Our crews join polyethylene pipe of 63 to 315 mm on site by butt fusion. We already have the clamp carriage, the heater plate and the facer, and need the portable hydraulic station that drives the carriage and powers the other two.

1. We need 1,200 a year, at a works cost of about 1,100 euros each.
2. The carriage has 12.56 cm² of piston area in both directions, takes grade 46 mineral oil and is rated for 100 bar, which no fault may exceed. Its couplers are ISO 7241-A 1/4, one plug and one socket.
3. It must push with at least 8 kN and travel at 30 mm/s or more. The pressure must be adjustable from 3 bar upward.
4. The pump may run only while the operator commands a move. The control must need no more than 25 N, in gloves.
5. A joint cools under pressure for up to 60 minutes with the pump stopped. From 31 bar, no more than 5 bar may be lost while the pipe ends yield by 5 mm.
6. Supply is one 220 V, 50 Hz, 16 A socket. From it the station feeds the heater plate (3 kW, with its own sensor and limit thermostat) and the facer (1.2 kW, CEE 7/7 plug). The plate must stay hot while facer and pump work.
7. The operator sets plate temperature, soak time and cooling time.
8. It works outdoors in rain, to IP54, also while settings are being changed.
9. Two people carry it: no more than 40 kg with oil. Either carrying point must bear the whole mass if one person lets go.
10. Stowed with its hoses and cord, it must fit 700 x 500 x 450 mm on the van's shelf. The hoses must be at least 1.8 m long.

The designer's answer:

## What one joint asks of the oil

- 8 kN on 12.56 cm² is 64 bar. 30 mm/s on the same area is 2.3 L/min.
- A 315 mm pipe with a 28.6 mm wall has 257 cm² of face. At 0.15 N/mm² it needs 3.9 kN, which is the brief's 31 bar.
- A 5 mm yield takes 6.3 cm³ out of the closing line.
- One person holding 40 kg puts 392 N on one carrying point.

The pump is a gear pump of 2.4 cm³ a turn (2π × 1.5² × 17 teeth × 10 mm). At 1,400 rpm it gives 3.4 L/min. At 90 bar it needs 3.4 N m plus friction, so a 750 W single-phase motor with 5.1 N m drives it directly.

## Layout: a pack lying down in a carrying cage

| Choice | Taken | Alternative | Why the alternative loses |
|---|---|---|---|
| Power pack | motor, block and tank in a horizontal line | standing upright | 222 + 48 + 164 = 434 mm; the 450 mm limit leaves 16 mm for feet, panel and controls |
| Frame | open tube cage | closed cabinet | 0.61 m² of 1.2 mm side sheet adds 5.8 kg to an estimated 36 kg |
| Holding pressure | seated valve and accumulator | closed-centre spool | it leaks about 5 cm³ a minute |
| Direction control | hand lever | solenoid valve | coils and their circuit add cost, and the lever can work the motor's switch as well |
| Electrical box | folded sheet | moulded case | a tool of perhaps 40,000 euros puts 33 euros on each station of the first year |

The cage is two hoops of 22 x 1.5 mm tube, 610 x 330 mm and 300 mm apart. A cross tube at each end is the carrying point. With 392 N in the middle of its 300 mm span it bends at 63 MPa (29.4 N m over 464 mm³).

A 130 mm square aluminium block replaces most of the piping. The motor is on one end and the tank on the other, with the pump inside the tank. The regulator sits in front, the safety valve behind and the direction valve on top. The box hangs through the left top panel, and gauge, lever, pressure knob and release valve share the right one.

## Pressure that stays when the pump stops

A 12 mm spool with 0.01 mm of radial gap and 2.7 mm of lap would empty the closing line within the hour. So the closing line leaves through a poppet on a 6 mm seat. To open the carriage, pressure in the other line pushes a 10 mm piston that lifts the poppet, with an area ratio of 2.8.

A tight valve is not enough. At 31 bar, 300 cm³ of trapped oil expands by only 0.7 cm³, which is half a millimetre of yield. A 0.16 L accumulator, charged to 10 bar, therefore sits behind the poppet. At 31 bar its gas fills 160 × 11 / 32 = 55 cm³. Yield and an estimated 1.6 cm³ of leakage bring that to 63 cm³, or 27 bar. That is for gas at a constant temperature. A 2 s fill heats it, so that it takes up to 75 cm³ at 31 bar; after cooling, yield and leakage only 20 bar is left.

The regulator is a poppet on a 5 mm seat under a 15 N/mm spring. Ten turns of 1 mm take it from no spring load to 150 N, or about 76 bar. A separate needle valve bleeds the line down to drag pressure and empties the accumulator.

The accumulator keeps its pressure with the mains off, and a fitter who parts a line then could be hurt. The release valve must be opened first. A yellow polyester sign of 80 x 24 mm says so on the panel, between release valve and gauge. A second one is on the accumulator's block, because the shell's straight part is only 16 mm wide and has the weld in its middle.

## One lever for oil and motor

The lever moves the spool 3.5 mm each way over an 11 mm arm, and the grip's middle is 157 mm from the pivot. The centring spring gives 126 to 169 N, so the hand feels 9 to 12 N plus seal drag. A notch in the spool's stem works a sealed switch, and the motor runs only off centre.

## 4.95 kW on a 16 A plug

Plate, facer and pump draw 13.6, 5.5 and 5 A, and the controls 0.1 A. Locking the plate out during facing would let it cool, so all three run side by side behind a C16 residual-current breaker. A hot plate is on for about a fifth of the time, which gives 14.4 A rms in facing. In bead-up, at 65% with the pump, it is 15.4 A rms.

The controller drives the plate through a solid-state relay. A contactor in both poles opens on over-temperature or on the plate's own thermostat, so a relay that fails conducting can't overheat it.

## Rain with the lid open

A collar rises 5 mm above the panel. The instrument plate lies on a gasket on top of it, so water runs off its edge. Instruments, breaker window and fuse cover are each sealed. Live parts lie under the screwed plate.

## Materials and processes

At 1,200 a year, laser, press brake and machining centre need only fixtures. Dedicated tools go mainly to the drawn tank, the cast handle and the small mouldings.

| Pieces | Material | Process and what it asks |
|---|---|---|
| Hoops, hose loop | S235 | mandrel bending, one bend radius of 56 mm |
| Panels, box, lid | DC01 | laser and brake; box and lid corners welded |
| Centre block, port block, pump body | 6061-T6 | milling; straight drilled ways in both blocks, their spare ends plugged |
| Pump flange and cover, valve body | cast iron | milling, then lapped faces or a honed bore |
| Regulator body | ductile iron | milling; seat bore and cap thread in one set-up |
| Gears, shafts, spool | 16MnCr5 | hobbing or turning, case hardening, grinding |
| Poppets; seats | 100Cr6; 42CrMo4 | turning, hardening, grinding |
| Tank shell | DC01 | deep drawing; mouth bored after welding |
| Cross handle | A356 | gravity die casting; drafted arms |
| Regulator knob | PA6-GF30 | injection moulding; even walls |

Motor, gauge, accumulator, safety cartridge, hoses, couplers, oil seals, hinges, warning signs and all electrical devices are bought. They use standard threads, rails and cut-outs.

## Order of assembly

1. Weld and coat cage, tank and box.
2. Build the pump, screw it to the block, and add strainer, return tubes and tank.
3. Add the floating coupling disc and the motor, then regulator, port block, direction valve and accumulator.
4. Lower the pack into the cage and bolt it from below.
5. Hang and wire the box in its panel, screw the panel down, then fit instrument plate and lid.
6. Fit the right panel with gauge and release valve, then knob, grip and hoses. Fill with grade 46 mineral oil, which suits the nitrile seals, bleed and test.

## Check against the brief

| Target | Verdict |
|---|---|
| 1,100 euros | not costed, for which suppliers' prices at 1,200 a year are due before release; untooled sheet work, the hand valve and standard instruments serve it |
| 100 bar at most | safety valve set at 90 bar; its rise at full flow to be tested. Not shown behind the holding poppet, where nothing relieves trapped oil that the sun warms; a relief valve there isn't in the model yet |
| 8 kN | met: 76 bar less 1 bar for the check spring gives 9.4 kN |
| 30 mm/s | met: 39 mm/s after an estimated 0.4 L/min of pump leakage |
| From 3 bar | to be tested; the spring is unloaded at the outer stop |
| Couplers | met: ISO 7241-A 1/4, one plug and one socket |
| Pump only on command | met: the switch closes only off centre, and the spring recentres a released lever |
| 25 N at the control | met: 12 N from the spring, about 15 N with drag; the 17 x 38 mm grip is to be tried in gloves |
| Temperature, soak and cooling times | met: a temperature controller and a timer for two times |
| 5 bar lost in an hour | 4 bar calculated with cool gas, but missed by up to 6 bar right after a quick fill; the lever must be held or pulled again until the gas has cooled, and that time is to be measured before release |
| One 16 A socket | to be tested through the weld cycle, where estimated on-times give 15.4 A rms; missed with a cold plate, facer and pump together, which draw 24 A until the breaker trips |
| IP54, lid open too | to be tested |
| 40 kg | to be weighed; my budget was 32 kg, and the modules add up to about 36 kg |
| Either carrying point | met at rest: 63 MPa in the cross tube and 62 MPa in the hoops' lower sides, both S235; the jolt is to be tested |
| 700 x 500 x 450 mm | met: 610 x 445 x 393 mm, knob fully out |
| Hoses 1.8 m | met: over 2 m each |

Trade-offs, of which the first and the last stay open:

- Below 10 bar the accumulator is empty, so small pipes need topping up with the lever. That misses the brief's cooling with the pump stopped: it takes a second accumulator with a lower charge, or the buyer's consent, which we don't have. From 64 bar the same yield and leakage would cost about 15 bar.
- Filling the accumulator delays the joining pressure by about 2 s at 31 bar.
- The gauge has 2 bar divisions, which is coarse for the smallest pipes. A setting of 3 bar falls between two lines, so a gauge with a finer low range is needed.

## 24 A on a 16 A plug

- While the facer draws current, the controller must hold the plate's on-time to a quarter, which covers a hot plate's fifth and brings all three loads to 15.2 A rms. A cold plate warms up more slowly meanwhile.
- A setting alone can't do it. Nothing tells the controller that the facer runs, and a constant limit of a quarter would starve bead-up, which takes 65%.
- Still to be worked out are a current sensor in the facer's line, a controller with an input that switches its output limit, and the wires between them. All six pins of the signal plug are taken.

The model that follows doesn't have this limit, so the need is missed. That holds up its release, because the brief gives us one 16 A socket.

design.py (build123d, millimetres) builds the pieces and their assembly, and ends with product, the parts list, where each made piece names the folder of its shop programs. Part 1 of 6:

FILE: design.py
"""Hydraulic station of a 63-315 mm butt fusion pipe welder."""

import math
from typing import NamedTuple

from build123d import *


X, Y, Z = Vector(1, 0, 0), Vector(0, 1, 0), Vector(0, 0, 1)
BOTH = (-1, 1)

# Metals
S235, DC01, GALVANISED, TURNED, C45 = "mild steel S235", "steel DC01", "galvanised steel DX51D", "free-cutting steel 11SMnPb30", "steel C45"
S355, CASE, CRMO, BEARING, IRON, DUCTILE = "structural steel S355", "case-hardening steel 16MnCr5", "alloy steel 42CrMo4", "bearing steel 100Cr6", "cast iron", "ductile iron"
ALU, EXTRUDED_ALU, CAST_ALU, STAINLESS, NEEDLE_STEEL = "aluminium 6061-T6", "aluminium 6063-T6", "aluminium A356", "stainless steel 304", "stainless steel 420"

# Threads: major diameter, pitch
M3, M4, M5, M6, M8, M10 = (3, 0.5), (4, 0.7), (5, 0.8), (6, 1), (8, 1.25), (10, 1.5)
M8F, M10F, M12F, M14F, M16F, M20F, ST48 = (8, 1), (10, 1), (12, 1.5), (14, 1.5), (16, 1.5), (20, 1.5), (4.8, -1.6)
G18, G14, G38, UNF34 = (9.73, 0.907), (13.16, 1.337), (16.66, 1.337), (19.05, 1.588)
M3_HOLE, M4_HOLE, M5_HOLE, M6_HOLE, M10_HOLE = 3.4, 4.5, 5.5, 6.6, 11  # ISO 273, medium
CLINCH_HOLE = 5.4  # for a self-clinching M4 nut
G18_DEPTH, G14_DEPTH, G38_DEPTH, G18_STUD, G38_STUD, PLUG_DEPTH = 8.5, 12.5, 14, 8, 12, 13  # ISO 1179 ports and studs, DIN 908 plugs
M4_WASHER, M6_WASHER, M10_WASHER, LOCK_WASHER = 0.8, 1.6, 2, 1  # thicknesses
POINT = 0.3  # length of a 118 degree drill's point, in diameters
DRAFT = math.tan(math.radians(1))

# Cage
TUBE, TUBE_WALL, TUBE_BEND = 22, 1.5, 56
CAGE_L, CAGE_H, HOOP_Y = 610, 330, 150
UPRIGHT_X = (CAGE_L - TUBE) / 2
SEAM_X, WELD_GAP, COPE_TIP = 32, 0.4, 5
CARRY_Z = 195
FLOOR_TUBE_X = (-169, 149)
POST_X, POST_SPAN = 107, CAGE_H - TUBE - 2 * WELD_GAP
LOOP_L, LOOP_H, LOOP_Y, LOOP_Z = 332, 242, 250, 152
STRAP_W, STRAP_T, STRAP_Z = 35, 3, 160
CHANNEL_W, CHANNEL_H, CHANNEL_T, CHANNEL_X, CHANNEL_TOP = 45, 18, 3, 43, 20
CHANNEL_PLATE_Z, KEY_HOLE = CHANNEL_TOP - CHANNEL_H + 2, 22
HOOK_D, HOOK_RISE, HOOK_TIP, HOOK_LEAN, HOOK_BEND = 6, 78, 42, 26, 15

# Top panels
PANEL_T, PANEL_W, PANEL_BEND, SKIRT = 1.5, 239.5, 10, 26
PANEL_HALF = HOOP_Y + TUBE / 2 + 0.3
DECK = CAGE_H + PANEL_T
LEFT_X, RIGHT_X = -130.25, 110.25
PANEL_SCREW_X = 100.5
PANEL_SCREWS = [x + s * PANEL_SCREW_X for x in (LEFT_X, RIGHT_X) for s in BOTH]
SLOT_L, SLOT_W = 102, 18
LABEL_T, LABEL_CORNER = 0.3, 8
LABEL_LEFT, LABEL_RIGHT, LABEL_FRONT, LABEL_REAR, LABEL_STEP = 9, 209, -139, 28, 18
LEGEND_LEFT, LEGEND_RIGHT, LEGEND_REAR = 65, 89, 141  # the strip beside the lever
GAUGE_X, GAUGE_Y, GAUGE_FLANGE, GAUGE_CASE, GAUGE_PCD, GAUGE_STEM = 156, 80.5, 130, 100, 116, 48
GAUGE_SCREWS = [(GAUGE_PCD / 2 * math.cos(math.radians(a)), GAUGE_PCD / 2 * math.sin(math.radians(a))) for a in (90, 210, 330)]
GAUGE_FLANGE_T, DIAL_Z, GROMMET_HOLE, GROMMET_BORE = 2, 8, 23, 9
SIGN_L, SIGN_W, SIGN_Y, SIGN_UP = 80, 24, -10, 66  # y on the panel, height on the accumulator's block

# Power pack. Its pieces have z along the shaft toward the tank, x to the rear and y up.
PACK_X, PACK_Y, PACK_Z = 38, -28, 100
BLOCK, BLOCK_T, BLOCK_CORNER = 130, 48, 2
EDGE, FACE = BLOCK / 2, BLOCK_T / 2
FLANGE_SQUARE, FLANGE_LUG_W, FLANGE_LUG_FILLET = 100, 20, 5
FLANGE_BOLTS = [(a * FLANGE_SQUARE / 2, b * FLANGE_SQUARE / 2) for a in BOTH for b in BOTH]
FOOT_BOLT, FOOT_L, FOOT_W, FOOT_H = 41, 110, 30, PACK_Z - EDGE - CHANNEL_TOP
MOTOR_D, MOTOR_LUG, MOTOR_SHIELD, MOTOR_BODY, MOTOR_L, COWL_D, COWL_END = 126, 6, 30, 147, 222, 150, 29
MOTOR_SPIGOT, MOTOR_RECESS, MOTOR_SHAFT, MOTOR_SHAFT_L = 70, 3, 14, 30  # as IEC 71 B14
TERMINAL_BOX_Z, TERMINAL_BOX_L, TERMINAL_BOX_W, TERMINAL_EARS, TERMINAL_BOW = -85, 146, 94, (108, 101), 3.5
TERMINAL_TUB_H, TERMINAL_COVER_H, MOTOR_LEAD = 8, 38, (45, 90, -150)
TANK_D, TANK_L, TANK_T, TANK_END, TANK_FLANGE_T, FILLER_Z = 122, 164, 2, 16, 3, 135
TANK_BORE, TANK_BORE_L, TANK_LEAD, TANK_LEAD_ANGLE = 119, 12, 1, 20  # turned after welding
NECK_D, NECK_HOLE, NECK_SUNK, NECK_L, DRAIN_L, SEAL_T = 24, 20, 2.5, 11.5, 7.5, 1.5
SPIGOT_D, SPIGOT_H, SPIGOT_LEAD = TANK_BORE - 0.3, 10, 1
TANK_RING_Z, TANK_GROOVE_W, TANK_GROOVE_R = 5, 4, SPIGOT_D / 2 - 2.2
COUPLING_BORE, COUPLING_D, COUPLING_L, SET_SCREW_Z = 32, 28, 34, 14
HUB_KEY, HUB_KEY_TOP = 5, MOTOR_SHAFT / 2 + 2.3
HUB_SLOT, DISC_SLOT, SLOT_PLAY, SLOT_ROOT, SLOT_LEAD = (6, 6), (5, 7), 0.1, 0.5, 0.5  # width and depth of the coupling's crossed slots
DISC_D, DISC_T, DISC_FLOAT, TONGUE_T = 30, 11, 0.4, HUB_SLOT[0] - SLOT_PLAY
DISC_Z = MOTOR_RECESS - FACE + COUPLING_L + DISC_FLOAT
PRESSURE_UP, RETURN_UP = 23, 40  # galleries above the shaft
SPARE_PORT, SAFETY_DRAIN = -33, 46.5
CAVITY_SEAT_D, CAVITY_SEAT_H, CAVITY_SEAT_ANGLE, CAVITY_EDGE = 20.6, 2.5, 15, 0.2  # ISO 11926 mouth for 3/4-16 UNF
CAVITY_D, CAVITY_STEP, CAVITY_NOSE, NOSE_RING_Z = 17.5, 21, 12.7, -24.5

# Gear pump, 2.4 cm3 a turn
MODULE, TEETH, GEAR_W, BACKLASH, PUMP_SHAFT = 1.5, 17, 10, 0.1, 10
SIDE_PLAY, TIP_PLAY = 0.025, 0.04
CENTRES = MODULE * TEETH
MESH = CENTRES / 2
PUMP_L, PUMP_H, PUMP_CORNER, REGISTER_H, REGISTER_R = 69, 68, 24, 3, COUPLING_BORE / 2 - 0.02
JOURNAL, KEY_W, KEY_L, KEY_FLOOR, KEY_TOP = PUMP_SHAFT - 0.02, 3, 8, PUMP_SHAFT / 2 - 1.8, PUMP_SHAFT / 2 + 1.4
PUMP_FLANGE_T, PUMP_BODY_T, PUMP_COVER_T = 20, GEAR_W + SIDE_PLAY, 18
BUSH_D, BUSH_L, DOWEL_D, DOWEL_L, RELIEF_D, RELIEF_DEPTH, RELIEF_UP = 12, 12, 4, 20, 6, 1, 5.1
PUMP_Z = FACE + SPIGOT_H
BODY_Z = PUMP_Z + PUMP_FLANGE_T
COVER_Z = BODY_Z + PUMP_BODY_T
GEAR_Z = BODY_Z + PUMP_BODY_T / 2
TANG_Z, TANG_T, TANG_L, TANG_ROOT = DISC_Z + DISC_T - DISC_SLOT[1] + DISC_FLOAT, DISC_SLOT[0] - SLOT_PLAY, 8, 1
PUMP_BOLTS = [(MESH + s * 21.5, -s * 23) for s in BOTH]
PUMP_SCREWS = [(x, -y) for x, y in PUMP_BOLTS]
PUMP_DOWELS = [(MESH + s * 11, s * 29) for s in BOTH]
INLET, OUTLET = (MESH, -19), (MESH, PRESSURE_UP)
PUMP_THROATS = [(INLET, 10), (OUTLET, 6)]  # end, width
RETURNS = [(-28, RETURN_UP), (MESH, RETURN_UP)]
RETURN_D, RETURN_WALL, RETURN_BEND, RETURN_SUNK, RETURN_OUT, RETURN_DOWN = 8, 1, 20, 10, 115, 70

# Regulator; heights from its underside
REG_Y, REG_Z, REG_H, REG_BASE_H = -123, 105, 92, 47
REG_BACK, REG_LUG, REG_FRONT = PACK_Y - EDGE - REG_Y, -13, -21
REG_HALF, REG_REAR, REG_CORNER, REG_SLANT, REG_SCALLOP, REG_HEAD, REG_EDGE = 20, 17, 3, 30, 10, 5.5, 0.8
REG_SCREWS = [(s * 18, z) for s in BOTH for z in (8, 36)]
REG_SEAT_Z, REG_SEAT_D, REG_BORE, REG_ORIFICE, SEAT_L = 31, 12, 14, 5, 8
FOLLOWER_H, FOLLOWER_RING_Z, FOLLOWER_GROOVE_R, REG_SPIGOT_R, REG_SPIGOT_H, POPPET_FILLET = 10, 2.7, 5.6, 3.9, 3, 0.8
REG_SPRING_Z, REG_SPRING = 40, dict(wire=2, outer=13, active_coils=8, free_length=34, fitted_length=30)
REG_SCREW_Z = REG_SPRING_Z + REG_SPRING["fitted_length"]
REG_CAP_D, REG_CAP_AF, REG_CAP_RIM, REG_CAP_CONE, REG_CAP_H = 27, 19, 1.5, 6, 13
REG_CAP_ROOM, REG_CAP_THREAD = 13, 10.5
REG_IN, REG_OUT, STOP_NUT_H = 6, 4, 8.4
STOP_NUT_Z = REG_H + REG_CAP_H + REG_IN
STEM_Z, STEM_D, SQUARE = STOP_NUT_Z + STOP_NUT_H, 8, 6
SLEEVE_AF, SLEEVE_L, SLEEVE_BORE, STEM_PIN, STEM_PIN_Z = 10, 19, 7, 3, (5, 14)
KNOB_Z, KNOB_H, KNOB_R, KNOB_SEAT, KNOB_FLOOR, KNOB_TURN = 357, 32, 28, 13, 23, -84
KNOB_RIM, KNOB_WALL, KNOB_CROWN, KNOB_FLAT_R, KNOB_WAIST, KNOB_FLANK, KNOB_CORNER = 17.5, 2.4, 3, 12.5, 16, 60, 3
KNOB_HUB_D, KNOB_BOSS_D, KNOB_CAP_D, KNOB_CAP_WALL, KNOB_CAP_SKIRT, KNOB_CAP_GAP, KNOB_CAP_DOME = 20, 11.6, 16, 1.6, 1.2, 0.6, 0.3
KNOB_CAP_RING, KNOB_CAP_RING_Z = 0.2, 4.5

# Valve stack on ISO 4401 size 03 (NG6) faces; x and y from the line through P and T
STACK_Y, STACK_Z, STACK_W = PACK_Y + MESH, PACK_Z + EDGE, 46
NG6 = {"P": (-10.4, 0), "T": (10.4, 0), "A": (0, 8.8), "B": (0, -8.7)}
NG6_SCREWS = [(15.5, 21.5), (16.25, -19), (-16.25, -19), (-15.5, 21.5)]
PORT_D, RING_SEAT, RING_DEPTH, RING_HALF, GROOVE_R, GROOVE_W = 5, 12.4, 1.35, 1.2, 17.5, 2.5
PORT_BLOCK_H, PORT_BLOCK_FRONT, PORT_BLOCK_REAR = 36, -32, 106
CHECK_Z = STACK_Z + PORT_BLOCK_H / 2
PILOT_D, PILOT_STEP, PILOT_STROKE = 10, -5, 3
PILOT_NOSE_R, PILOT_NECK_R, PILOT_FLANGE_R, PILOT_FLANGE_T, SCREW_PLUG_L = 2, 3, 5.9, 2, 12
CHECK_SEAT_Y, CHECK_SEAT_D, CHECK_ORIFICE, CHECK_BORE = 15, 14, 6, 15.2
CHECK_SPRING_Y, CHECK_SPRING = 39, dict(wire=1, outer=13, active_coils=14, free_length=63, fitted_length=55)
RETURN_PORT_Y, RISER_Y, FEED_PORT_Y = 0, 60, 91
SIDE_PORTS = [(RETURN_PORT_Y, NG6["T"][0]), (FEED_PORT_Y, 0)]  # y, x where the drilling ends
PORT_BLOCK_LEFT, PORT_BLOCK_NECK, PORT_BLOCK_FILLET = -48, -15, 9
OPEN_WAY_Y, OPEN_PORT = -9, (-36, 70)  # the opening port looks to the rear, where a spanner has room round its hose nut
VALVE_H, VALVE_FRONT, VALVE_REAR = 44, -36, 38
VALVE_Z = STACK_Z + PORT_BLOCK_H
SPOOL_Z, SPOOL_D, SPOOL_STEM, SPOOL_STROKE, SPOOL_TAIL = VALVE_Z + VALVE_H / 2, 12, 10, 3.5, 29
SPOOL_TAIL_R, SPOOL_NECK_R, SPOOL_RING_Y, STEM_GROOVE_R, NOTCH_Y, NOTCH_HALF, NOTCH_DEPTH = 3.2, 4.5, 41, 3.6, 66, 5, 1.5
STEM_CHROME, BRACKET_ANODISE = 0.02, 0.025  # thicknesses; half of the anodised layer stands proud
SPOOL_R = SPOOL_STEM / 2 - 0.06  # before plating; with both coats the stem has 0.055 of play
WIPER_D, WIPER_W, WIPER_RIM_D, WIPER_RIM = 14, 2.6, 12, 1.5
LAND_IN, LAND_OUT, CHAMBER_D, CHAMBER_W, DRAIN_WAY, DRAIN_SLOT_W, DRAIN_SLOT_H = 3.4, 10.75, 15, 5.2, (8, -9), 6, 4
CAP_SQUARE, CAP_CORNER, SPRING_ROOM_D, COLLAR_SLEEVE_R, BRACKET_PILOT_D, BRACKET_PILOT_H = 33, 3, 19, 6, 16, 3
CAP_SCREWS = [(a * CAP_SQUARE / 2, b * CAP_SQUARE / 2) for a in BOTH for b in BOTH]
CAP_D, CAP_L, CAP_EDGE, CAP_FLANGE_T, BRACKET_T, TONGUE_W, COLLAR_RIM = 26, SPOOL_TAIL + 13, 1.5, 6, 14, 10, 1.5
CENTRING_SPRING = dict(wire=2.2, outer=17, active_coils=6, free_length=36.5, fitted_length=SPOOL_TAIL - 2 * COLLAR_RIM)  # 130 to 170 N; with the seals' drag, 11 to 15 N at the grip
LEVER_X, LEVER_Y, LEVER_ARM, PIVOT_PIN_D, SPOOL_PIN_D, PIN_EDGE, TONGUE_ABOVE, TONGUE_BELOW = 16, 95, 11, 5, 4, 6, 5.5, 9
FORK_LEFT, FORK_W, FORK_T, FORK_H = -12, 36, 14, 34
PIVOT_PIN_L, SPOOL_PIN_L, PIN_GRIP, PIN_PLAY = 30, 24, 0.02, 0.1
PIVOT_Z = SPOOL_Z - LEVER_ARM
LEVER_SWING = math.degrees(math.asin(SPOOL_STROKE / LEVER_ARM))
GRIP_Z, GRIP_L, GRIP_ROUND, ROD_D = 350, 38, 2.5, 10
GRIP_SEAT, GRIP_STUD, ROD_SEAT, ROD_PIN, ROD_PIN_DOWN = 14.5, 18, 15, 3, 10
GRIP_D, GRIP_RIM_D, GRIP_TAPER_L, GRIP_FLUTES, GRIP_FLUTE_R, GRIP_FLUTE_DEPTH = 17, 14, 12, 12, 2.5, 0.4
ROD_L = GRIP_Z + GRIP_SEAT - PIVOT_Z - FORK_H
ROLLER_D, SWITCH_PLATE_W, SWITCH_PLATE_REAR, SWITCH_PLATE_T, SWITCH_SCREW_X = 11, 26, 10, 2, 8
SWITCH_W, SWITCH_L, SWITCH_H, SWITCH_LEAD = 16, 30, 50, (0, 19, 50)
ROLLER_UP = SPOOL_R + STEM_CHROME - NOTCH_DEPTH + ROLLER_D / 2 * math.hypot(1, NOTCH_DEPTH / NOTCH_HALF)

# Accumulator, under the valve panel on a riser block; heights from the holding valve's axis
ACCU_D, ACCU_L, ACCU_NECK, ACCU_SHELL, ACCU_END, ACCU_UP = 74, 103, 12, 76, 30, 105
RISER_T, RISER_W, RISER_BORE, RISER_FOOT = 25, 30, 8, -PORT_BLOCK_H / 2
RISER_SCREWS = [(a * 10.5, b * 8) for a in BOTH for b in BOTH]

# Release valve
RELEASE_X, RELEASE_Y, RELEASE_TURN, RELEASE_AF = 153, -70, -24, 30
RELEASE_TOP, RELEASE_SEAT, RELEASE_OUT, RELEASE_IN, RELEASE_LIFT = -7.5, -44, -38, -55, 3
BONNET_SEAL_D, SEAL_RECESS_D, RELEASE_RIM = 28, 28.3, RELEASE_TOP + 1  # the recess holds the bonded seal within 0.15 of the middle
RELEASE_END, RELEASE_ORIFICE, BONNET_ROOM, BONNET_TAPPED, NEEDLE_TAPPED = -66, 4, 12, 9.5, 25.5
NEEDLE_CONE, NEEDLE_THREAD, NEEDLE_RING_Z, NEEDLE_RING_HALF, NEEDLE_GROOVE_R = 40, 12, -4, 1, 2.8
BONNET_AF, BONNET_END, BONNET_TOP, BONNET_HOLE, PANEL_WASHER_D, PANEL_WASHER_T = 27, -16, 11, 14.5, 34, 1.5
HANDLE_Z, HANDLE_H, HANDLE_R, HANDLE_SEAT, HANDLE_ROUND, HANDLE_TURN = 21.5, 19, 29, 5, 1.5, -7
HANDLE_ARM_W, HANDLE_ARM_H, HANDLE_WEB, HANDLE_HUB_D, HANDLE_FLARE_R, HANDLE_RECESS_D, HANDLE_RECESS = 8, 10, 7, 14, 18, 11, 4
HANDLE_FLOOR = HANDLE_Z + HANDLE_H - HANDLE_RECESS
INLET_WAY = X.rotate(Axis.Z, 120)
RELEASE_PORTS = [(way * (RELEASE_AF / 2) + Z * z, way) for way, z in ((X, RELEASE_OUT), (INLET_WAY, RELEASE_IN))]

# Hoses, DN6 with M14x1.5 swivel nuts
HOSE_D, HOSE_BORE, OIL_WAY = 13, 6, 4.5
NUT_L, NUT_THREAD, END_NECK, FERRULE_L, FERRULE_GRIP, END_BEND = 17, 8.5, 6, 30, 26, 25
ADAPTER_L, ELBOW_H, ELBOW_L, HOSE_STRAIGHT = 18, 17, 20, FERRULE_GRIP + 2
RETURN_WAY = [(216, -98, 191), (197, -91, 172), (163, -71, 169)]
GAUGE_WAY = [(165, 87, 172), (171, 91, 107), (149, 80, 61), (114, 65, 50), (86, 53, 66)]
FEED_WAY = [(140, 53, 268), (139, 95, 244), (146, 127, 203), (159, 143, 126), (141, 124, 77), (117, 104, 67), (89, 82, 82)]
COIL_PITCH = 15
CLOSING_COIL = dict(y=183, half=124, lean=6, heights=(204, 100, 216, 96, 210, 106, 210, 98))  # top and bottom of each turn
OPENING_COIL = dict(y=172, half=142, lean=15, heights=(232, 72, 238, 46, 242, 68, 238))
CLOSING_LEAD, OPENING_LEAD, OPENING_END = [(-21, 185, 205)], [Axis((-34, 170, 210), (-0.8, 0.03, 0.6))], [(0, 213, 239)]
PLUG_TAIL, SOCKET_TAIL = ((-192, 214, 148), (-0.54, -0.08, -0.84)), ((158, 230, 108), (1, 0, 0.25))  # where the hoses end, and their way
TETHER_W, TETHER_T, TETHER_OUT = 4, 2, 52

# Electrical box; x from its middle
BOX_X, BOX_W, BOX_D, BOX_Z, SHEET = -130, 217, 252, 222, 1.2
BOX_GASKET_T, BOX_GASKET_PROUD, SHIM_T, COLLAR_T = 1.5, 1, 1, 4
COLLAR_Z = DECK + SHIM_T
RIM = COLLAR_Z + COLLAR_T
FLOOR = BOX_Z + SHEET
COLLAR_X, COLLAR_W, COLLAR_D, COLLAR_CORNER = -4, 232, 274, 7
COLLAR_SCREW_X, COLLAR_SCREW_Y = 70, 131
COLLAR_SCREWS = [(a * COLLAR_SCREW_X, b * COLLAR_SCREW_Y) for a in BOTH for b in BOTH]
LID_X, LID_W, LID_D, LID_H, LID_OPEN = -5, 226, 270, 19.5, 110
LID_T, MAGNET, MAGNET_D = 2, (84, -16), 10
LEAF_T, LEAF_W, KNUCKLE, HINGE_L, HINGE_Y, HINGE_HOLE, HINGE_PITCH = 2, 13, 4, 52, 96, 8.5, 18
HINGE_X, HINGE_Z, LID_Z = LID_X - LID_W / 2 - KNUCKLE, RIM + KNUCKLE, RIM + LEAF_T
HINGE_STUDS = [(HINGE_X + HINGE_HOLE, a * HINGE_Y + b * HINGE_PITCH) for a in BOTH for b in BOTH]
PLATE_W, PLATE_D, PLATE_T, PLATE_CORNER = 208, 256, 1.5, 7
SEAL_LAND, SEAL_SCREW, MOUTH_CORNER = 12, 7.5, 10  # how far plate and fuse cover lap their openings, and their screws stand from the edge
PLATE_Z = RIM + SHIM_T
PLATE_TOP = PLATE_Z + PLATE_T
CEILING = LID_Z + LID_H - LID_T
MAGNET_H = CEILING - PLATE_TOP
PLATE_SCREW_Y = 40
PLATE_SCREWS = [(a * (PLATE_W / 2 - SEAL_SCREW), b * y) for y, across in ((PLATE_D / 2 - SEAL_SCREW, (-1, 0, 1)), (PLATE_SCREW_Y, BOTH)) for a in across for b in BOTH]
HATCH, HATCH_W, HATCH_D, HATCH_COVER_T = (33, -53), 72, 84, 5  # the cover over the fuses
HATCH_SCREWS = [(a * (HATCH_W / 2 - SEAL_SCREW), b * (HATCH_D / 2 - SEAL_SCREW)) for a in BOTH for b in BOTH]
VOLTMETER, CONTROLLER, TIMER = (-65, 75), (0, 75), (65, 75)
METER_DEPTHS = (40, 84, 80)
BUTTONS, BUTTON_TRAVEL = [(36, 15), (64, 15)], 2.5
BREAKER, BREAKER_W, TOGGLE_UP, TOGGLE_SWING = (-62, -48), 35.6, 65.5, 60
WINDOW_W, WINDOW_L, WINDOW_T, WINDOW_RIM, WINDOW_H, WINDOW_FLAP_L, WINDOW_PIN, WINDOW_OPEN = 46, 80, 2.5, 6, 15, 56, (0, 31, 7.5), 100  # over the breaker
WINDOW_SCREWS = [(a * 18, b * 35) for a in BOTH for b in BOTH]
BRIDGE_CROWN, BRIDGE_BRIM, BRIDGE_H, BRIDGE_SCREW = 38, 70, 41, 28
RAIL, RAIL_L, SHORT_RAIL, SHORT_RAIL_L, SHORT_RAIL_SCREW = (38, -53), 108, (-14, 17), 46, 12
RELAY, RELAY_PITCH, RELAY_CLAMPS = (28, 267), 23.8, (24.3, 12.7, 17)  # y, z on the right wall
SINK_L, SINK_BASE, FINS, FIN_PITCH, FIN_T, FIN_H = 90, 6, 10, 12, 2.6, 26
STOP_W, CONTACTOR_W, FUSE_W, FUSES, TERMINAL_W, TERMINALS, JUMPER_Z = 8, 27, 8, 3, 6.2, 6, 27
BREAKER_SIZE, CONTACTOR_SIZE, FUSE_SIZE, TERMINAL_SIZE = (85, 68, 45, 44), (56, 56, 30, 50), (60, 44, 40, 32), (60, 42, 34, 32)  # height, depth, nose, shoulder
RAIL_H, RAIL_SCREW, BREAKER_RAIL_L, BREAKER_RAIL_SCREW = 7.5, 42, 58, 12
FLOOR_SCREWS = [(RAIL[0] + s * RAIL_SCREW, RAIL[1]) for s in BOTH] + [(x, y + s * half) for (x, y), half in ((BREAKER, BRIDGE_SCREW), (SHORT_RAIL, SHORT_RAIL_SCREW)) for s in BOTH]
FLOOR_EARTHS, PLATE_EARTH, LUG_T = [(74, -106), (-48, 104), (-68, -108), (-84, 104), (-66, 104)], (-20, -104), 0.8
BOX_BOND, POST_BOND_Z, PLATE_BOND, LID_BOND, STUD_L, STUD_FLANGE = (-32, 108), 196, (-91, -22), (-91, 14), 10, 1
CLIP, CLIP_W, CLIP_UP, BOND_D = (14, 26), 10, 2.5, 3  # from the stud of the lid's bond
FACER_SOCKET, HEATER_SOCKET, LOGGER_SOCKET = (82, 274), (24, 274), (-92, 252)  # y, z in the left wall
FACER_HOLE, HEATER_HOLE, SOCKET_SQUARE = 42, 32, 39
SOCKET_SCREWS = [(a * SOCKET_SQUARE / 2, b * SOCKET_SQUARE / 2) for a in BOTH for b in BOTH]
HOLE_12, HOLE_16, HOLE_19, HOLE_20, HOLE_22, CUTOUT_48 = 12.2, 16.2, 19.2, 20.2, 22.3, 45.3  # for panel devices of these standard sizes
SOCKET_T, FLAP_UP, FLAP_OUT, FLAP_OPEN, HEATER_OUT, HEATER_POLE_R = 3, 26, 25, 100, 32, 8
BUZZER = (-17, 267)  # x, z in the front wall
MAINS_GLAND, SWITCH_GLAND, MOTOR_GLAND = (-48, 306), (106, 295), (-78, 55)  # right wall, right wall, floor

# Mains cord, wound on the hooks in a figure of eight
CORD_D, CORD_GRIP, PLUG_L, CABLE_D = 11, 30, 45, 5.7
PLUG_PLACE = Location((142, -110, 106), (-48, -21, 170))
CORD_COIL = [
    (71, -125, 83), (32, -139, 77), (-11, -153, 70), (-47, -161, 65), (-94, -171, 57), (-135, -179, 60), (-169, -175, 65), (-182, -154, 66),
    (-172, -132, 67), (-142, -121, 68), (-97, -129, 62), (-49, -140, 54), (-10, -150, 52), (41, -161, 55), (100, -169, 60), (137, -167, 62),
    (159, -151, 61), (157, -128, 59), (140, -117, 64), (115, -121, 73), (71, -132, 73), (24, -137, 52), (-15, -140, 44), (-64, -134, 36),
    (-125, -128, 38), (-162, -129, 37), (-178, -141, 42), (-160, -166, 65), (-113, -163, 55), (-62, -158, 45), (-15, -156, 41), (41, -163, 33),
    (101, -174, 37), (139, -172, 43), (158, -152, 48), (147, -131, 51), (120, -118, 51), (73, -125, 45), (29, -135, 39), (-15, -146, 34),
    (-62, -154, 34), (-117, -163, 44), (-159, -169, 53), (-176, -145, 31), (-158, -133, 26), (-116, -132, 26), (-63, -138, 25), (-14, -137, 26),
    (34, -131, 28), (71, -112, 46), (60, -105, 71), (37, -104, 81), (15, -103, 91), (7, -107, 121)]
CORD_RISE = (8, -110, 190)  # the cord is one length from plug to breaker; from here on it stands in the Mains harness

# Cable ties, each round the outer strands of its bundle
TIE_W, TIE_T, CORD_TIE_X, CORD_TIE_LEAN, VALVE_TIE_Z, HOSE_TIE_X = 4.8, 1.3, (-14, -4), 9, 156, 10
CORD_BUNDLES = [[(-156.5, 69.5), (-156, 41.5), (-137, 25.5), (-139.5, 42.5)], [(-154, 71), (-156.5, 40.5), (-136.5, 26), (-140, 44.5)]]
VALVE_BUNDLE = [(2.5, -109), (18.5, -136), (23, -143.5), (53, -143.5), (57.5, -136), (57.5, -106.5), (7.5, -105.5)]
HOSE_BUNDLE = [(212.5, 239), (197, 242), (183, 238), (193.5, 216), (208, 210), (223.5, 210)]


# ---------------------------------------------------------------- features

def at(point, way=Z, across=None):
    """A place whose z points along way."""
    return Location(Plane(Vector(point), x_dir=across, z_dir=way))


def section(*points, plane=Plane.XZ):
    """A closed outline; as (r, z) on XZ it is revolved about Z."""
    return plane * Face(Wire.make_polygon([Vector(p) for p in points]))


def rounded(face, radius, *corners):
    """A section with fillets at some of its (r, z) corners."""
    return face.fillet_2d(radius, [face.vertices().sort_by_distance((r, 0, z))[0] for r, z in corners])


def slab(x0, x1, y0, y1, z0, z1, mode=Mode.ADD):
    with Locations(((x0 + x1) / 2, (y0 + y1) / 2, (z0 + z1) / 2)):
        Box(abs(x1 - x0), abs(y1 - y0), abs(z1 - z0), mode=mode)


def boss(point, way, d, length, mode=Mode.ADD):
    with Locations(at(point, way)):
        Cylinder(d / 2, length, align=(Align.CENTER, Align.CENTER, Align.MIN), mode=mode)


def bore(point, way, d, depth):
    boss(point, way, d, depth, Mode.SUBTRACT)


def slot(start, end, width, mode=Mode.ADD):
    """In a sketch, between the centres of its ends."""
    run = Vector(end) - Vector(start)
    with Locations(Vector(start) + run / 2):
        SlotCenterToCenter(run.length, width, rotation=math.degrees(math.atan2(run.Y, run.X)), mode=mode)


def drill(point, way, d, depth):
    """A blind hole that ends in the drill's point."""
    place = at(point, way)
    revolve(place * section((0, 0), (d / 2, 0), (d / 2, depth), (0, depth + POINT * d)), Axis(point, way), mode=Mode.SUBTRACT)


def lead_in(point, way, d):
    revolve(at(point, way) * section((0, 0), (d / 2 + 0.4, 0), (d / 2 - 0.4, 0.8), (0, 0.8)), Axis(point, way), mode=Mode.SUBTRACT)


class Holes(NamedTuple):
    """A line of a hole table. depth is that of the full diameter d; the core hole runs on by past."""
    name: str
    kind: str
    mouths: list
    way: Vector
    d: float
    depth: float
    core: float
    past: float = 0
    pitch: float = 0
    lead: bool = False


def on_face(points, z):
    return [(x, y, z) for x, y in points]


def drilled(name, mouths, way, d, depth):
    return Holes(name, "drilled", mouths, way, d, depth, d)


def through(name, mouths, way, d, wall):
    return drilled(name, mouths, way, d, wall + 0.5)


def sunk(name, mouths, way, d, depth):
    """With a flat floor."""
    return Holes(name, "sunk", mouths, way, d, depth, d)


def bored(name, mouths, way, d, depth, lead=True):
    """An H7 seat with a flat floor."""
    return Holes(name, "bored", mouths, way, d, depth, round(d - 0.4, 1), lead=lead)


def chamfered(name, mouths, way, d):
    """The lead-in at the far end of a through hole."""
    return Holes(name, "chamfered", mouths, way, d, 0, d, lead=True)


def reamed(name, mouths, way, d, depth, past=1, lead=True):
    return Holes(name, "reamed", mouths, way, d, depth, round(d - 0.2, 1), past, lead=lead)


def core(thread):
    """The diameter of the tapping drill."""
    return round(thread[0] - thread[1], 1)


def tapped(name, mouths, way, thread, depth, past=None):
    """With past = 0, another line of the table gives the core hole."""
    d, pitch = thread
    return Holes(name, "tapped", mouths, way, d, depth, core(thread), 2.5 * pitch if past is None else past, pitch)


def holes(*table):
    for h in table:
        for mouth in h.mouths:
            if h.kind == "drilled" or h.past:
                drill(mouth, h.way, h.core, h.depth + h.past)
            if h.kind not in ("drilled", "chamfered"):
                bore(mouth, h.way, h.d, h.depth)
            if h.lead:
                lead_in(mouth, h.way, h.d)


def with_holes(blank, *table):
    with BuildPart() as part:
        add(blank)
        holes(*table)
    return part.part


def stud(thread, shoulder, end, relief=2):
    """(r, z) of a male thread from its shoulder, through a relief of so many pitches, to its chamfered end."""
    (d, pitch), way = thread, math.copysign(1, end - shoulder)
    r, root, start = d / 2, d / 2 - 0.75 * pitch, shoulder + way * relief * pitch
    neck = [(root, shoulder), (root, start), (r, start)] if relief else [(r, shoulder)]
    return [*neck, (r, end - way * (r - root)), (root, end), (0, end)]


def spigot(r, shoulder, end, edge=0.5):
    """(r, z) of a plain round from its shoulder to its chamfered end."""
    return [(r, shoulder), (r, end - math.copysign(edge, end - shoulder)), (r - edge, end), (0, end)]


def ring_groove():
    """For the 33.5 x 1.8 O-ring, in the face at z = 0."""
    inner, outer = GROOVE_R - GROOVE_W / 2, GROOVE_R + GROOVE_W / 2
    revolve(section((inner, 0), (outer, 0), (outer, RING_DEPTH), (inner, RING_DEPTH)), Axis.Z, mode=Mode.SUBTRACT)


def piston_groove(r, z, floor, half=RING_HALF):
    """(r, z) of an O-ring's groove about a height."""
    return [(r, z - half), (floor, z - half), (floor, z + half), (r, z + half)]


def hexagon(af, z0, z1, mode=Mode.ADD):
    extrude(Plane.XY.offset(z0) * Face(Wire.make_polygon([(X * (af / math.sqrt(3))).rotate(Axis.Z, 30 + 60 * k) for k in range(6)])), z1 - z0, Z, mode=mode)


def break_corners(af, z, way):
    """The 30 degree chamfer on a hexagon's end face that looks along way."""
    revolve(section((0.49 * af, z), (0.6 * af, z), (0.6 * af, z - way * 0.064 * af)), Axis.Z, mode=Mode.SUBTRACT)


def u_section(width, height, t, r, plane):
    """A folded U of outside width and height, its back on the plane's x axis."""
    with BuildSketch() as u:
        with Locations((0, height + r)):
            RectangleRounded(width, 2 * (height + r), r + t)
            RectangleRounded(width - 2 * t, 2 * (height + r - t), r, mode=Mode.SUBTRACT)
        Rectangle(width + 2, 2 * height, mode=Mode.INTERSECT)
    return plane * u.sketch


def tray(width, depth, height, t):
    """Sheet with four folded walls; front and rear lap over the sides for welding. The weld fills the corner reliefs, which are drawn open."""
    relief = 2 * t + 0.3
    with BuildPart() as part:
        extrude(u_section(width, height, t, t, Plane.XZ), depth / 2 - relief, both=True)
        extrude(u_section(depth, height, t, t, Plane.YZ), width / 2 - relief, both=True)
        for s in BOTH:
            slab(-width / 2, width / 2, s * depth / 2, s * (depth / 2 - t), relief, height)
            slab(s * width / 2, s * (width / 2 - t), t + 0.2 - depth / 2, depth / 2 - t - 0.2, relief, height)
    return part.part


def lugged_disc(d):
    """The outline of the motor's and the tank's flange."""
    with BuildSketch() as disc:
        Circle(d / 2)
        for a in (45, 135):
            SlotCenterToCenter(2 * math.hypot(*FLANGE_BOLTS[0]), FLANGE_LUG_W, rotation=a)
        fillet([v for v in disc.vertices() if abs(math.hypot(v.X, v.Y) - d / 2) < 0.01 and abs(v.Y) > 1], FLANGE_LUG_FILLET)
        with Locations(*FLANGE_BOLTS):
            Circle(M6_HOLE / 2, mode=Mode.SUBTRACT)
    return disc.sketch


def make_ring(inside, outside, height):
    """Washers, bushes and bonded seals."""
    with BuildPart() as part:
        revolve(section((inside / 2, 0), (outside / 2, 0), (outside / 2, height), (inside / 2, height)), Axis.Z)
    return part.part


def spring(sizes):
    return make_ring(sizes["outer"] - 2 * sizes["wire"], sizes["outer"], sizes["fitted_length"])


# ---------------------------------------------------------------- cage

def bent(corners, radius, d, wall=0):
    """Rod or tube."""
    with BuildPart() as part:
        with BuildLine() as path:
            FilletPolyline(*corners, radius=radius)
        with BuildSketch(Plane(corners[0], z_dir=Vector(corners[1]) - Vector(corners[0]))):
            Circle(d / 2)
            if wall:
                Circle(d / 2 - wall, mode=Mode.SUBTRACT)
        sweep(path=path.line)
    return part.part


def loop_corners(length, height, seam):
    """A closed rectangle of tube in XZ, butt welded in its lower side."""
    x, z = (length - TUBE) / 2, (height - TUBE) / 2
    return [(seam + WELD_GAP / 2, 0, -z), (x, 0, -z), (x, 0, z), (-x, 0, z), (-x, 0, -z), (seam - WELD_GAP / 2, 0, -z)]


HOOP_CORNERS, LOOP_CORNERS = loop_corners(CAGE_L, CAGE_H, SEAM_X), loop_corners(LOOP_L, LOOP_H, 0)
HOOK_CORNERS = [-Z, Z * HOOK_RISE, Z * HOOK_RISE + (Z * HOOK_TIP).rotate(Axis.Y, HOOK_LEAN)]
HOOP_HOLES = through("pilot holes of the panel screws", [(x, 0, CAGE_H / 2) for x in PANEL_SCREWS], -Z, 3.8, TUBE_WALL)


def coped_tube(span):
    """A tube along Z between two tubes along X whose axes are span apart."""
    with BuildPart() as part:
        Cylinder(TUBE / 2, span - 2 * COPE_TIP)
        Cylinder(TUBE / 2 - TUBE_WALL, span, mode=Mode.SUBTRACT)
        for s in BOTH:
            bore((-TUBE, 0, s * span / 2), X, TUBE, 2 * TUBE)
    return part.part


def make_hoop():
    with BuildPart() as part:
        add(bent(HOOP_CORNERS, TUBE_BEND, TUBE, TUBE_WALL))
        holes(HOOP_HOLES)
    return part.part


def make_hose_loop():
    return bent(LOOP_CORNERS, TUBE_BEND, TUBE, TUBE_WALL)


def make_cross_tube():
    return coped_tube(2 * HOOP_Y)


def make_post():
    return coped_tube(POST_SPAN)


def make_pack_channel():
    """Its legs are coped to the hoops."""
    axis, bend = TUBE / 2 - CHANNEL_TOP, -2 * CHANNEL_T
    end = HOOP_Y - math.sqrt((TUBE / 2) ** 2 - (bend - axis) ** 2)
    with BuildPart() as part:
        extrude(u_section(CHANNEL_W, CHANNEL_H, CHANNEL_T, CHANNEL_T, Plane((0, 0, 0), X, Y)), end + 2, both=True)
        for s in BOTH:
            slab(-CHANNEL_W, CHANNEL_W, s * end, s * HOOP_Y, bend, 0, Mode.SUBTRACT)
            bore((-CHANNEL_W, s * HOOP_Y, axis), X, TUBE, 2 * CHANNEL_W)
            bore((PACK_X - CHANNEL_X, PACK_Y + s * FOOT_BOLT, 0), -Z, M10_HOLE, CHANNEL_T)
    return part.part


def make_channel_plate():
    """Welded between the channel's legs, it closes the section against the twist of the overhanging motor. The foot screws go in through it."""
    end = HOOP_Y - math.sqrt((TUBE / 2) ** 2 - (TUBE / 2 - CHANNEL_PLATE_Z - CHANNEL_T) ** 2)
    with BuildPart() as part:
        with BuildSketch():
            Rectangle(CHANNEL_W - 2 * CHANNEL_T, 2 * end)
            with Locations(*[(PACK_X - CHANNEL_X, PACK_Y + s * FOOT_BOLT) for s in BOTH]):
                Circle(KEY_HOLE / 2, mode=Mode.SUBTRACT)
        extrude(amount=CHANNEL_T)
    return part.part


def make_loop_strap():
    """From the post's back along Y, then out along X to the loop."""
    out, side = LOOP_Y - HOOP_Y - TUBE / 2 + STRAP_T / 2, LOOP_L / 2 - TUBE - POST_X
    t = STRAP_T / 2
    with BuildPart() as part:
        with BuildSketch() as edge:
            Polygon((-t, 0), (t, 0), (t, out - STRAP_T), (side, out - STRAP_T), (side, out), (-t, out), align=None)
            fillet(edge.vertices().sort_by_distance((t, out - STRAP_T))[0], STRAP_T)
            fillet(edge.vertices().sort_by_distance((-t, out))[0], 2 * STRAP_T)
        extrude(amount=STRAP_W / 2, both=True)
    return part.part


def make_cord_hook():
    with BuildPart() as part:
        add(bent(HOOK_CORNERS, HOOK_BEND, HOOK_D))
        chamfer(part.faces().filter_by(GeomType.PLANE).sort_by(Axis.Z)[-1].edges(), 0.5)
        bore((-HOOK_D, 0, -TUBE / 2), X, TUBE, 2 * HOOK_D)  # saddle under the weld
    return part.part


# ---------------------------------------------------------------- panels

PANEL_HOLES = through("panel screws", [(a * PANEL_SCREW_X, b * HOOP_Y, PANEL_T) for a in BOTH for b in BOTH], -Z, 6, PANEL_T)


def top_panel():
    """Its underside is z = 0; both skirts wrap over the top tubes."""
    with BuildPart() as part:
        extrude(u_section(2 * (PANEL_HALF + PANEL_T), SKIRT + PANEL_T, PANEL_T, PANEL_BEND, Plane((0, 0, PANEL_T), Y, -X)), PANEL_W / 2, both=True)
    return part.part


def folded_valve_panel():
    with BuildPart() as part:
        add(top_panel())
        with BuildSketch(Plane((-RIGHT_X, 0, 0))):
            with Locations((GAUGE_X, GAUGE_Y)):
                Circle(GAUGE_CASE / 2 + 0.5)
                with Locations(*GAUGE_SCREWS):
                    Circle(CLINCH_HOLE / 2)
            with Locations((PACK_X + LEVER_X, STACK_Y + LEVER_Y)):
                SlotOverall(SLOT_L, SLOT_W, rotation=90)
            with Locations((PACK_X, REG_Y)):
                Circle(GROMMET_HOLE / 2)
            with Locations((RELEASE_X, RELEASE_Y)):
                Circle(BONNET_HOLE / 2)
        extrude(amount=PANEL_T, mode=Mode.SUBTRACT)
    return part.part


def folded_box_panel():
    with BuildPart() as part:
        add(top_panel())
        with BuildSketch(Plane((BOX_X - LEFT_X, 0, 0))):
            RectangleRounded(BOX_W + 1, BOX_D + 1, 1)
            with Locations(*COLLAR_SCREWS):
                Circle(M4_HOLE / 2)
            with Locations(*HINGE_STUDS):
                Circle(M3_HOLE / 2)
        extrude(amount=PANEL_T, mode=Mode.SUBTRACT)
    return part.part


def make_valve_panel():
    return with_holes(folded_valve_panel(), PANEL_HOLES)


def make_box_panel():
    return with_holes(folded_box_panel(), PANEL_HOLES)


def make_label():
    """The legend film, without its print; origin at the panel's middle."""
    with BuildPart() as part:
        with BuildSketch(Plane((-RIGHT_X, 0, 0))) as film:
            Polygon((LABEL_LEFT, LABEL_FRONT), (LABEL_RIGHT, LABEL_FRONT), (LABEL_RIGHT, LABEL_STEP), (GAUGE_X, LABEL_STEP), (GAUGE_X, GAUGE_Y), (LEGEND_RIGHT, GAUGE_Y),
                    (LEGEND_RIGHT, LEGEND_REAR), (LEGEND_LEFT, LEGEND_REAR), (LEGEND_LEFT, LABEL_REAR), (LABEL_LEFT, LABEL_REAR), align=None)
            fillet([v for v in film.vertices() if v.Y <= LABEL_REAR and v.X != GAUGE_X], LABEL_CORNER)
            fillet(film.vertices().group_by(Axis.Y)[-1], 2)
            with Locations((GAUGE_X, GAUGE_Y + 1)):
                Circle(GAUGE_FLANGE / 2 + 2.5, mode=Mode.SUBTRACT)
            with Locations((PACK_X, REG_Y)):
                Circle(GROMMET_HOLE / 2, mode=Mode.SUBTRACT)
            with Locations((RELEASE_X, RELEASE_Y)):
                Circle(PANEL_WASHER_D / 2 + 0.5, mode=Mode.SUBTRACT)
        extrude(amount=LABEL_T)
    return part.part


def make_warning_sign():
    """Without its print."""
    with BuildPart() as part:
        with BuildSketch():
            RectangleRounded(SIGN_L, SIGN_W, 2)
        extrude(amount=LABEL_T)
    return part.part


def make_stem_grommet():
    """Takes a knock on the knob before the stem bends."""
    r, inner, t = GROMMET_HOLE / 2, GROMMET_BORE / 2, PANEL_T + LABEL_T
    with BuildPart() as part:
        revolve(section((inner, -2), (14.5, -2), (14.5, 0), (r, 0), (r, t), (14.5, t), (14.5, t + 1), (13, t + 2.5), (10.5, t + 2.5), (8.5, t + 1), (inner, t + 1)), Axis.Z)
    return part.part


def make_gauge_case():
    """100 mm panel gauge with front flange and an M14x1.5 stem in its back; z = 0 under the flange."""
    r = GAUGE_CASE / 2
    bezel = [(r + 1, 10.5), (r + 1, 15.5), (r + 0.5, 16), (r + 1, 16.5), (r + 1, 18.5), (r - 0.5, 20)]  # with its rolled groove
    with BuildPart() as part:
        revolve(section((0, -GAUGE_STEM), (7, -GAUGE_STEM), (7, -18), (r - 3, -18), (r, -15), (r, 0), (GAUGE_FLANGE / 2, 0), (GAUGE_FLANGE / 2, 1), (GAUGE_FLANGE / 2 - 1.5, GAUGE_FLANGE_T),
                        (r - 0.5, GAUGE_FLANGE_T), (r - 0.5, 9), *bezel, (45.5, 20), (44.5, 18.5), (47.5, 18.5), (47.5, 12), (45, 12), (45, DIAL_Z), (0, DIAL_Z)), Axis.Z)
        boss((0, r - 1, -9), Y, 10, 1.4)  # filling plug
        with Locations(Z * 13), PolarLocations(r + 1, 3, -50):  # the bezel's bayonet dimples
            Box(1.4, 6, 1.6, mode=Mode.SUBTRACT)
        slab(-8.5, 8.5, -8.5, 8.5, 12 - GAUGE_STEM, -18)
        bore((0, 0, -GAUGE_STEM), Z, 3, 25)
        bore((0, 0, DIAL_Z), -Z, 2.05, 6)
        for x, y in GAUGE_SCREWS:
            bore((x, y, 0), Z, M4_HOLE, GAUGE_FLANGE_T)
    return part.part


def make_gauge_window():
    with BuildPart() as part:
        boss((0, 0, 15.5), Z, 92, 3)
    return part.part


def make_gauge_seal():
    """The bezel presses the window into it."""
    with BuildPart() as part:
        revolve(section((44, 12), (47.5, 12), (47.5, 18.5), (46, 18.5), (46, 16.2), (44, 16.2)), Axis.Z)
    return part.part


def make_gauge_dial():
    """Two scales over 270 degrees: 50 divisions inside, 50 outside."""
    with BuildPart() as part:
        boss((0, 0, 0), Z, 89.8, 0.8)
        bore((0, 0, 0), Z, 4, 0.8)
        with BuildSketch(Plane.XY.offset(0.6)):
            for radius, count, length, width in ((31, 51, 3, 0.4), (30, 6, 5, 0.9), (35.5, 51, 2, 0.4), (36.5, 11, 4, 0.7)):
                with PolarLocations(radius, count, -45, 270, endpoint=True):
                    Rectangle(length, width)
        extrude(amount=0.2, mode=Mode.SUBTRACT)
        boss((X * 33.5).rotate(Axis.Z, 227), Z, 1.2, 4)  # the pointer's rest pin
    return part.part


def make_gauge_pointer():
    with BuildPart() as part:
        extrude(section((37, -0.3), (37, 0.3), (0, 1.5), (-18, 2.8), (-18, -2.8), (0, -1.5), plane=Plane.XY.offset(3)), 0.5, Z)
        boss((0, 0, 2.5), Z, 8, 1.5)
        boss((0, 0, -6), Z, 2, 9)
    return part.part

# ---------------------------------------------------------------- motor, block and tank

def make_motor_housing():
    """z = 0 is the flange's face."""
    r = MOTOR_D / 2
    with BuildPart() as part:
        revolve(section((8.55, 2.5), (MOTOR_SPIGOT / 2 - 0.02, 2.5), (MOTOR_SPIGOT / 2 - 0.02, 0), (r - 1, 0), (r - 1, 0.6 - MOTOR_SHIELD), (r - 1.6, -MOTOR_SHIELD), (r, -MOTOR_SHIELD),
                        (r, -180), (r - 12, -190), (8.55, -190)), Axis.Z)
        extrude(lugged_disc(MOTOR_D - 1), -MOTOR_LUG)
        with BuildSketch(Plane.XY.offset(-MOTOR_SHIELD)):  # ribs of the extruded case
            for angle in (170, 188, 220, 10, -40):
                with PolarLocations(r, 1, angle):
                    RectangleRounded(6, 4, 1.2)
        extrude(amount=MOTOR_SHIELD - MOTOR_BODY)
        for d, length in ((10, MOTOR_SHIELD - 4), (4, MOTOR_BODY)):  # the shield's lugs and their tie bolts
            with BuildSketch(Plane.XY.offset(-MOTOR_LUG)), PolarLocations(r + 1, 3, 59):
                Circle(d / 2)
            extrude(amount=MOTOR_LUG - length)
        with BuildSketch(Plane.XY.offset(-MOTOR_BODY - 3)):  # pads for the cowl
            with PolarLocations((COWL_D / 2 - 1.1 + r - 2) / 2, 4, 15):
                Rectangle(COWL_D / 2 - 1.1 - r + 2, 7)
        extrude(amount=-16)
        slab(-30, 30, r - 12, r + 1, TERMINAL_BOX_Z - 35, TERMINAL_BOX_Z + 35)
    return part.part


def make_motor_cowl():
    with BuildPart() as part:
        boss((0, 0, -MOTOR_BODY), -Z, COWL_D, MOTOR_L - MOTOR_BODY)
        fillet(part.edges().sort_by(Axis.Z)[0], COWL_END)
        offset(amount=-1, openings=part.faces().sort_by(Axis.Z)[-1])
        with BuildSketch(Plane.XY.offset(-MOTOR_L)):  # air inlet
            with Locations(*[(9 * a, 9 * b) for a in range(-4, 5) for b in range(-4, 5) if 1 < math.hypot(a, b) < 4.6]):
                Rectangle(7, 7)
        extrude(amount=2, mode=Mode.SUBTRACT)
    return part.part


def terminal_box_half(way, height):
    """A drafted shell with four ears; both halves start from the seam."""
    seam = Plane((0, MOTOR_D / 2 + 1 + TERMINAL_TUB_H, TERMINAL_BOX_Z), X, way)
    with BuildPart() as part:
        with BuildSketch(seam):
            RectangleRounded(TERMINAL_BOX_L, TERMINAL_BOX_W, 6)
        extrude(amount=height, taper=3)
        fillet(part.edges().group_by(Axis(seam.origin, way))[-1], 3)
        with BuildSketch(seam):
            RectangleRounded(TERMINAL_BOX_L + 2, TERMINAL_BOX_W + 2, 7)
            with GridLocations(TERMINAL_EARS[0], 0, 2, 1):
                SlotCenterToCenter(TERMINAL_EARS[1], 12, rotation=90)
            Polygon(*[(s * (TERMINAL_BOX_L / 2 + out), s * y) for s in BOTH for out, y in ((0, 7 - TERMINAL_BOX_W / 2), (TERMINAL_BOW, 0), (0, TERMINAL_BOX_W / 2 - 7))], align=None)
            with GridLocations(TERMINAL_BOX_L + 2 * TERMINAL_BOW, 0, 2, 1):  # a nub on the bowed lip at each end
                Circle(1.5)
        extrude(amount=3)
    return part.part, seam.offset(3)


def make_motor_terminal_box():
    """Holds both capacitors and the terminals."""
    return terminal_box_half(-Y, TERMINAL_TUB_H)[0]


def make_motor_terminal_cover():
    shell, ears = terminal_box_half(Y, TERMINAL_COVER_H)
    with BuildPart() as part:
        add(shell)
        with BuildSketch(ears), GridLocations(*TERMINAL_EARS, 2, 2):  # screw heads
            Circle(3)
        extrude(amount=2)
        boss(MOTOR_LEAD, Z, 16, 22)
    return part.part


def make_motor_rating_plate():
    with BuildPart() as part:
        revolve(section((MOTOR_D / 2, -36), (MOTOR_D / 2 + 0.5, -36), (MOTOR_D / 2 + 0.5, -94), (MOTOR_D / 2, -94)).rotate(Axis.Z, -33), Axis.Z, 38)
    return part.part


def make_motor_shaft():
    """With its 5 mm key and its fan."""
    r = MOTOR_SHAFT / 2 - 0.01
    with BuildPart() as part:
        revolve(section((0, -212), (8.5, -212), (8.5, MOTOR_RECESS), (r, MOTOR_RECESS), (r, MOTOR_SHAFT_L - 1), (MOTOR_SHAFT / 2 - 1, MOTOR_SHAFT_L), (0, MOTOR_SHAFT_L)), Axis.Z)
        slab(4, 9, -2.49, 2.49, 7, 27)
        boss((0, 0, -191), -Z, 100, 2)
        with BuildSketch(Plane.XY.offset(-193)):
            with PolarLocations(32, 8):
                Rectangle(50, 2)
        extrude(amount=-17)
    return part.part


CAVITY = [(EDGE, PRESSURE_UP, 0)]
CAVITY_TAPER = math.tan(math.radians(CAVITY_SEAT_ANGLE))
CAVITY_CONE = [(CAVITY_SEAT_D / 2 - CAVITY_TAPER * depth, depth) for depth in (CAVITY_EDGE / (1 - CAVITY_TAPER), CAVITY_SEAT_H)]
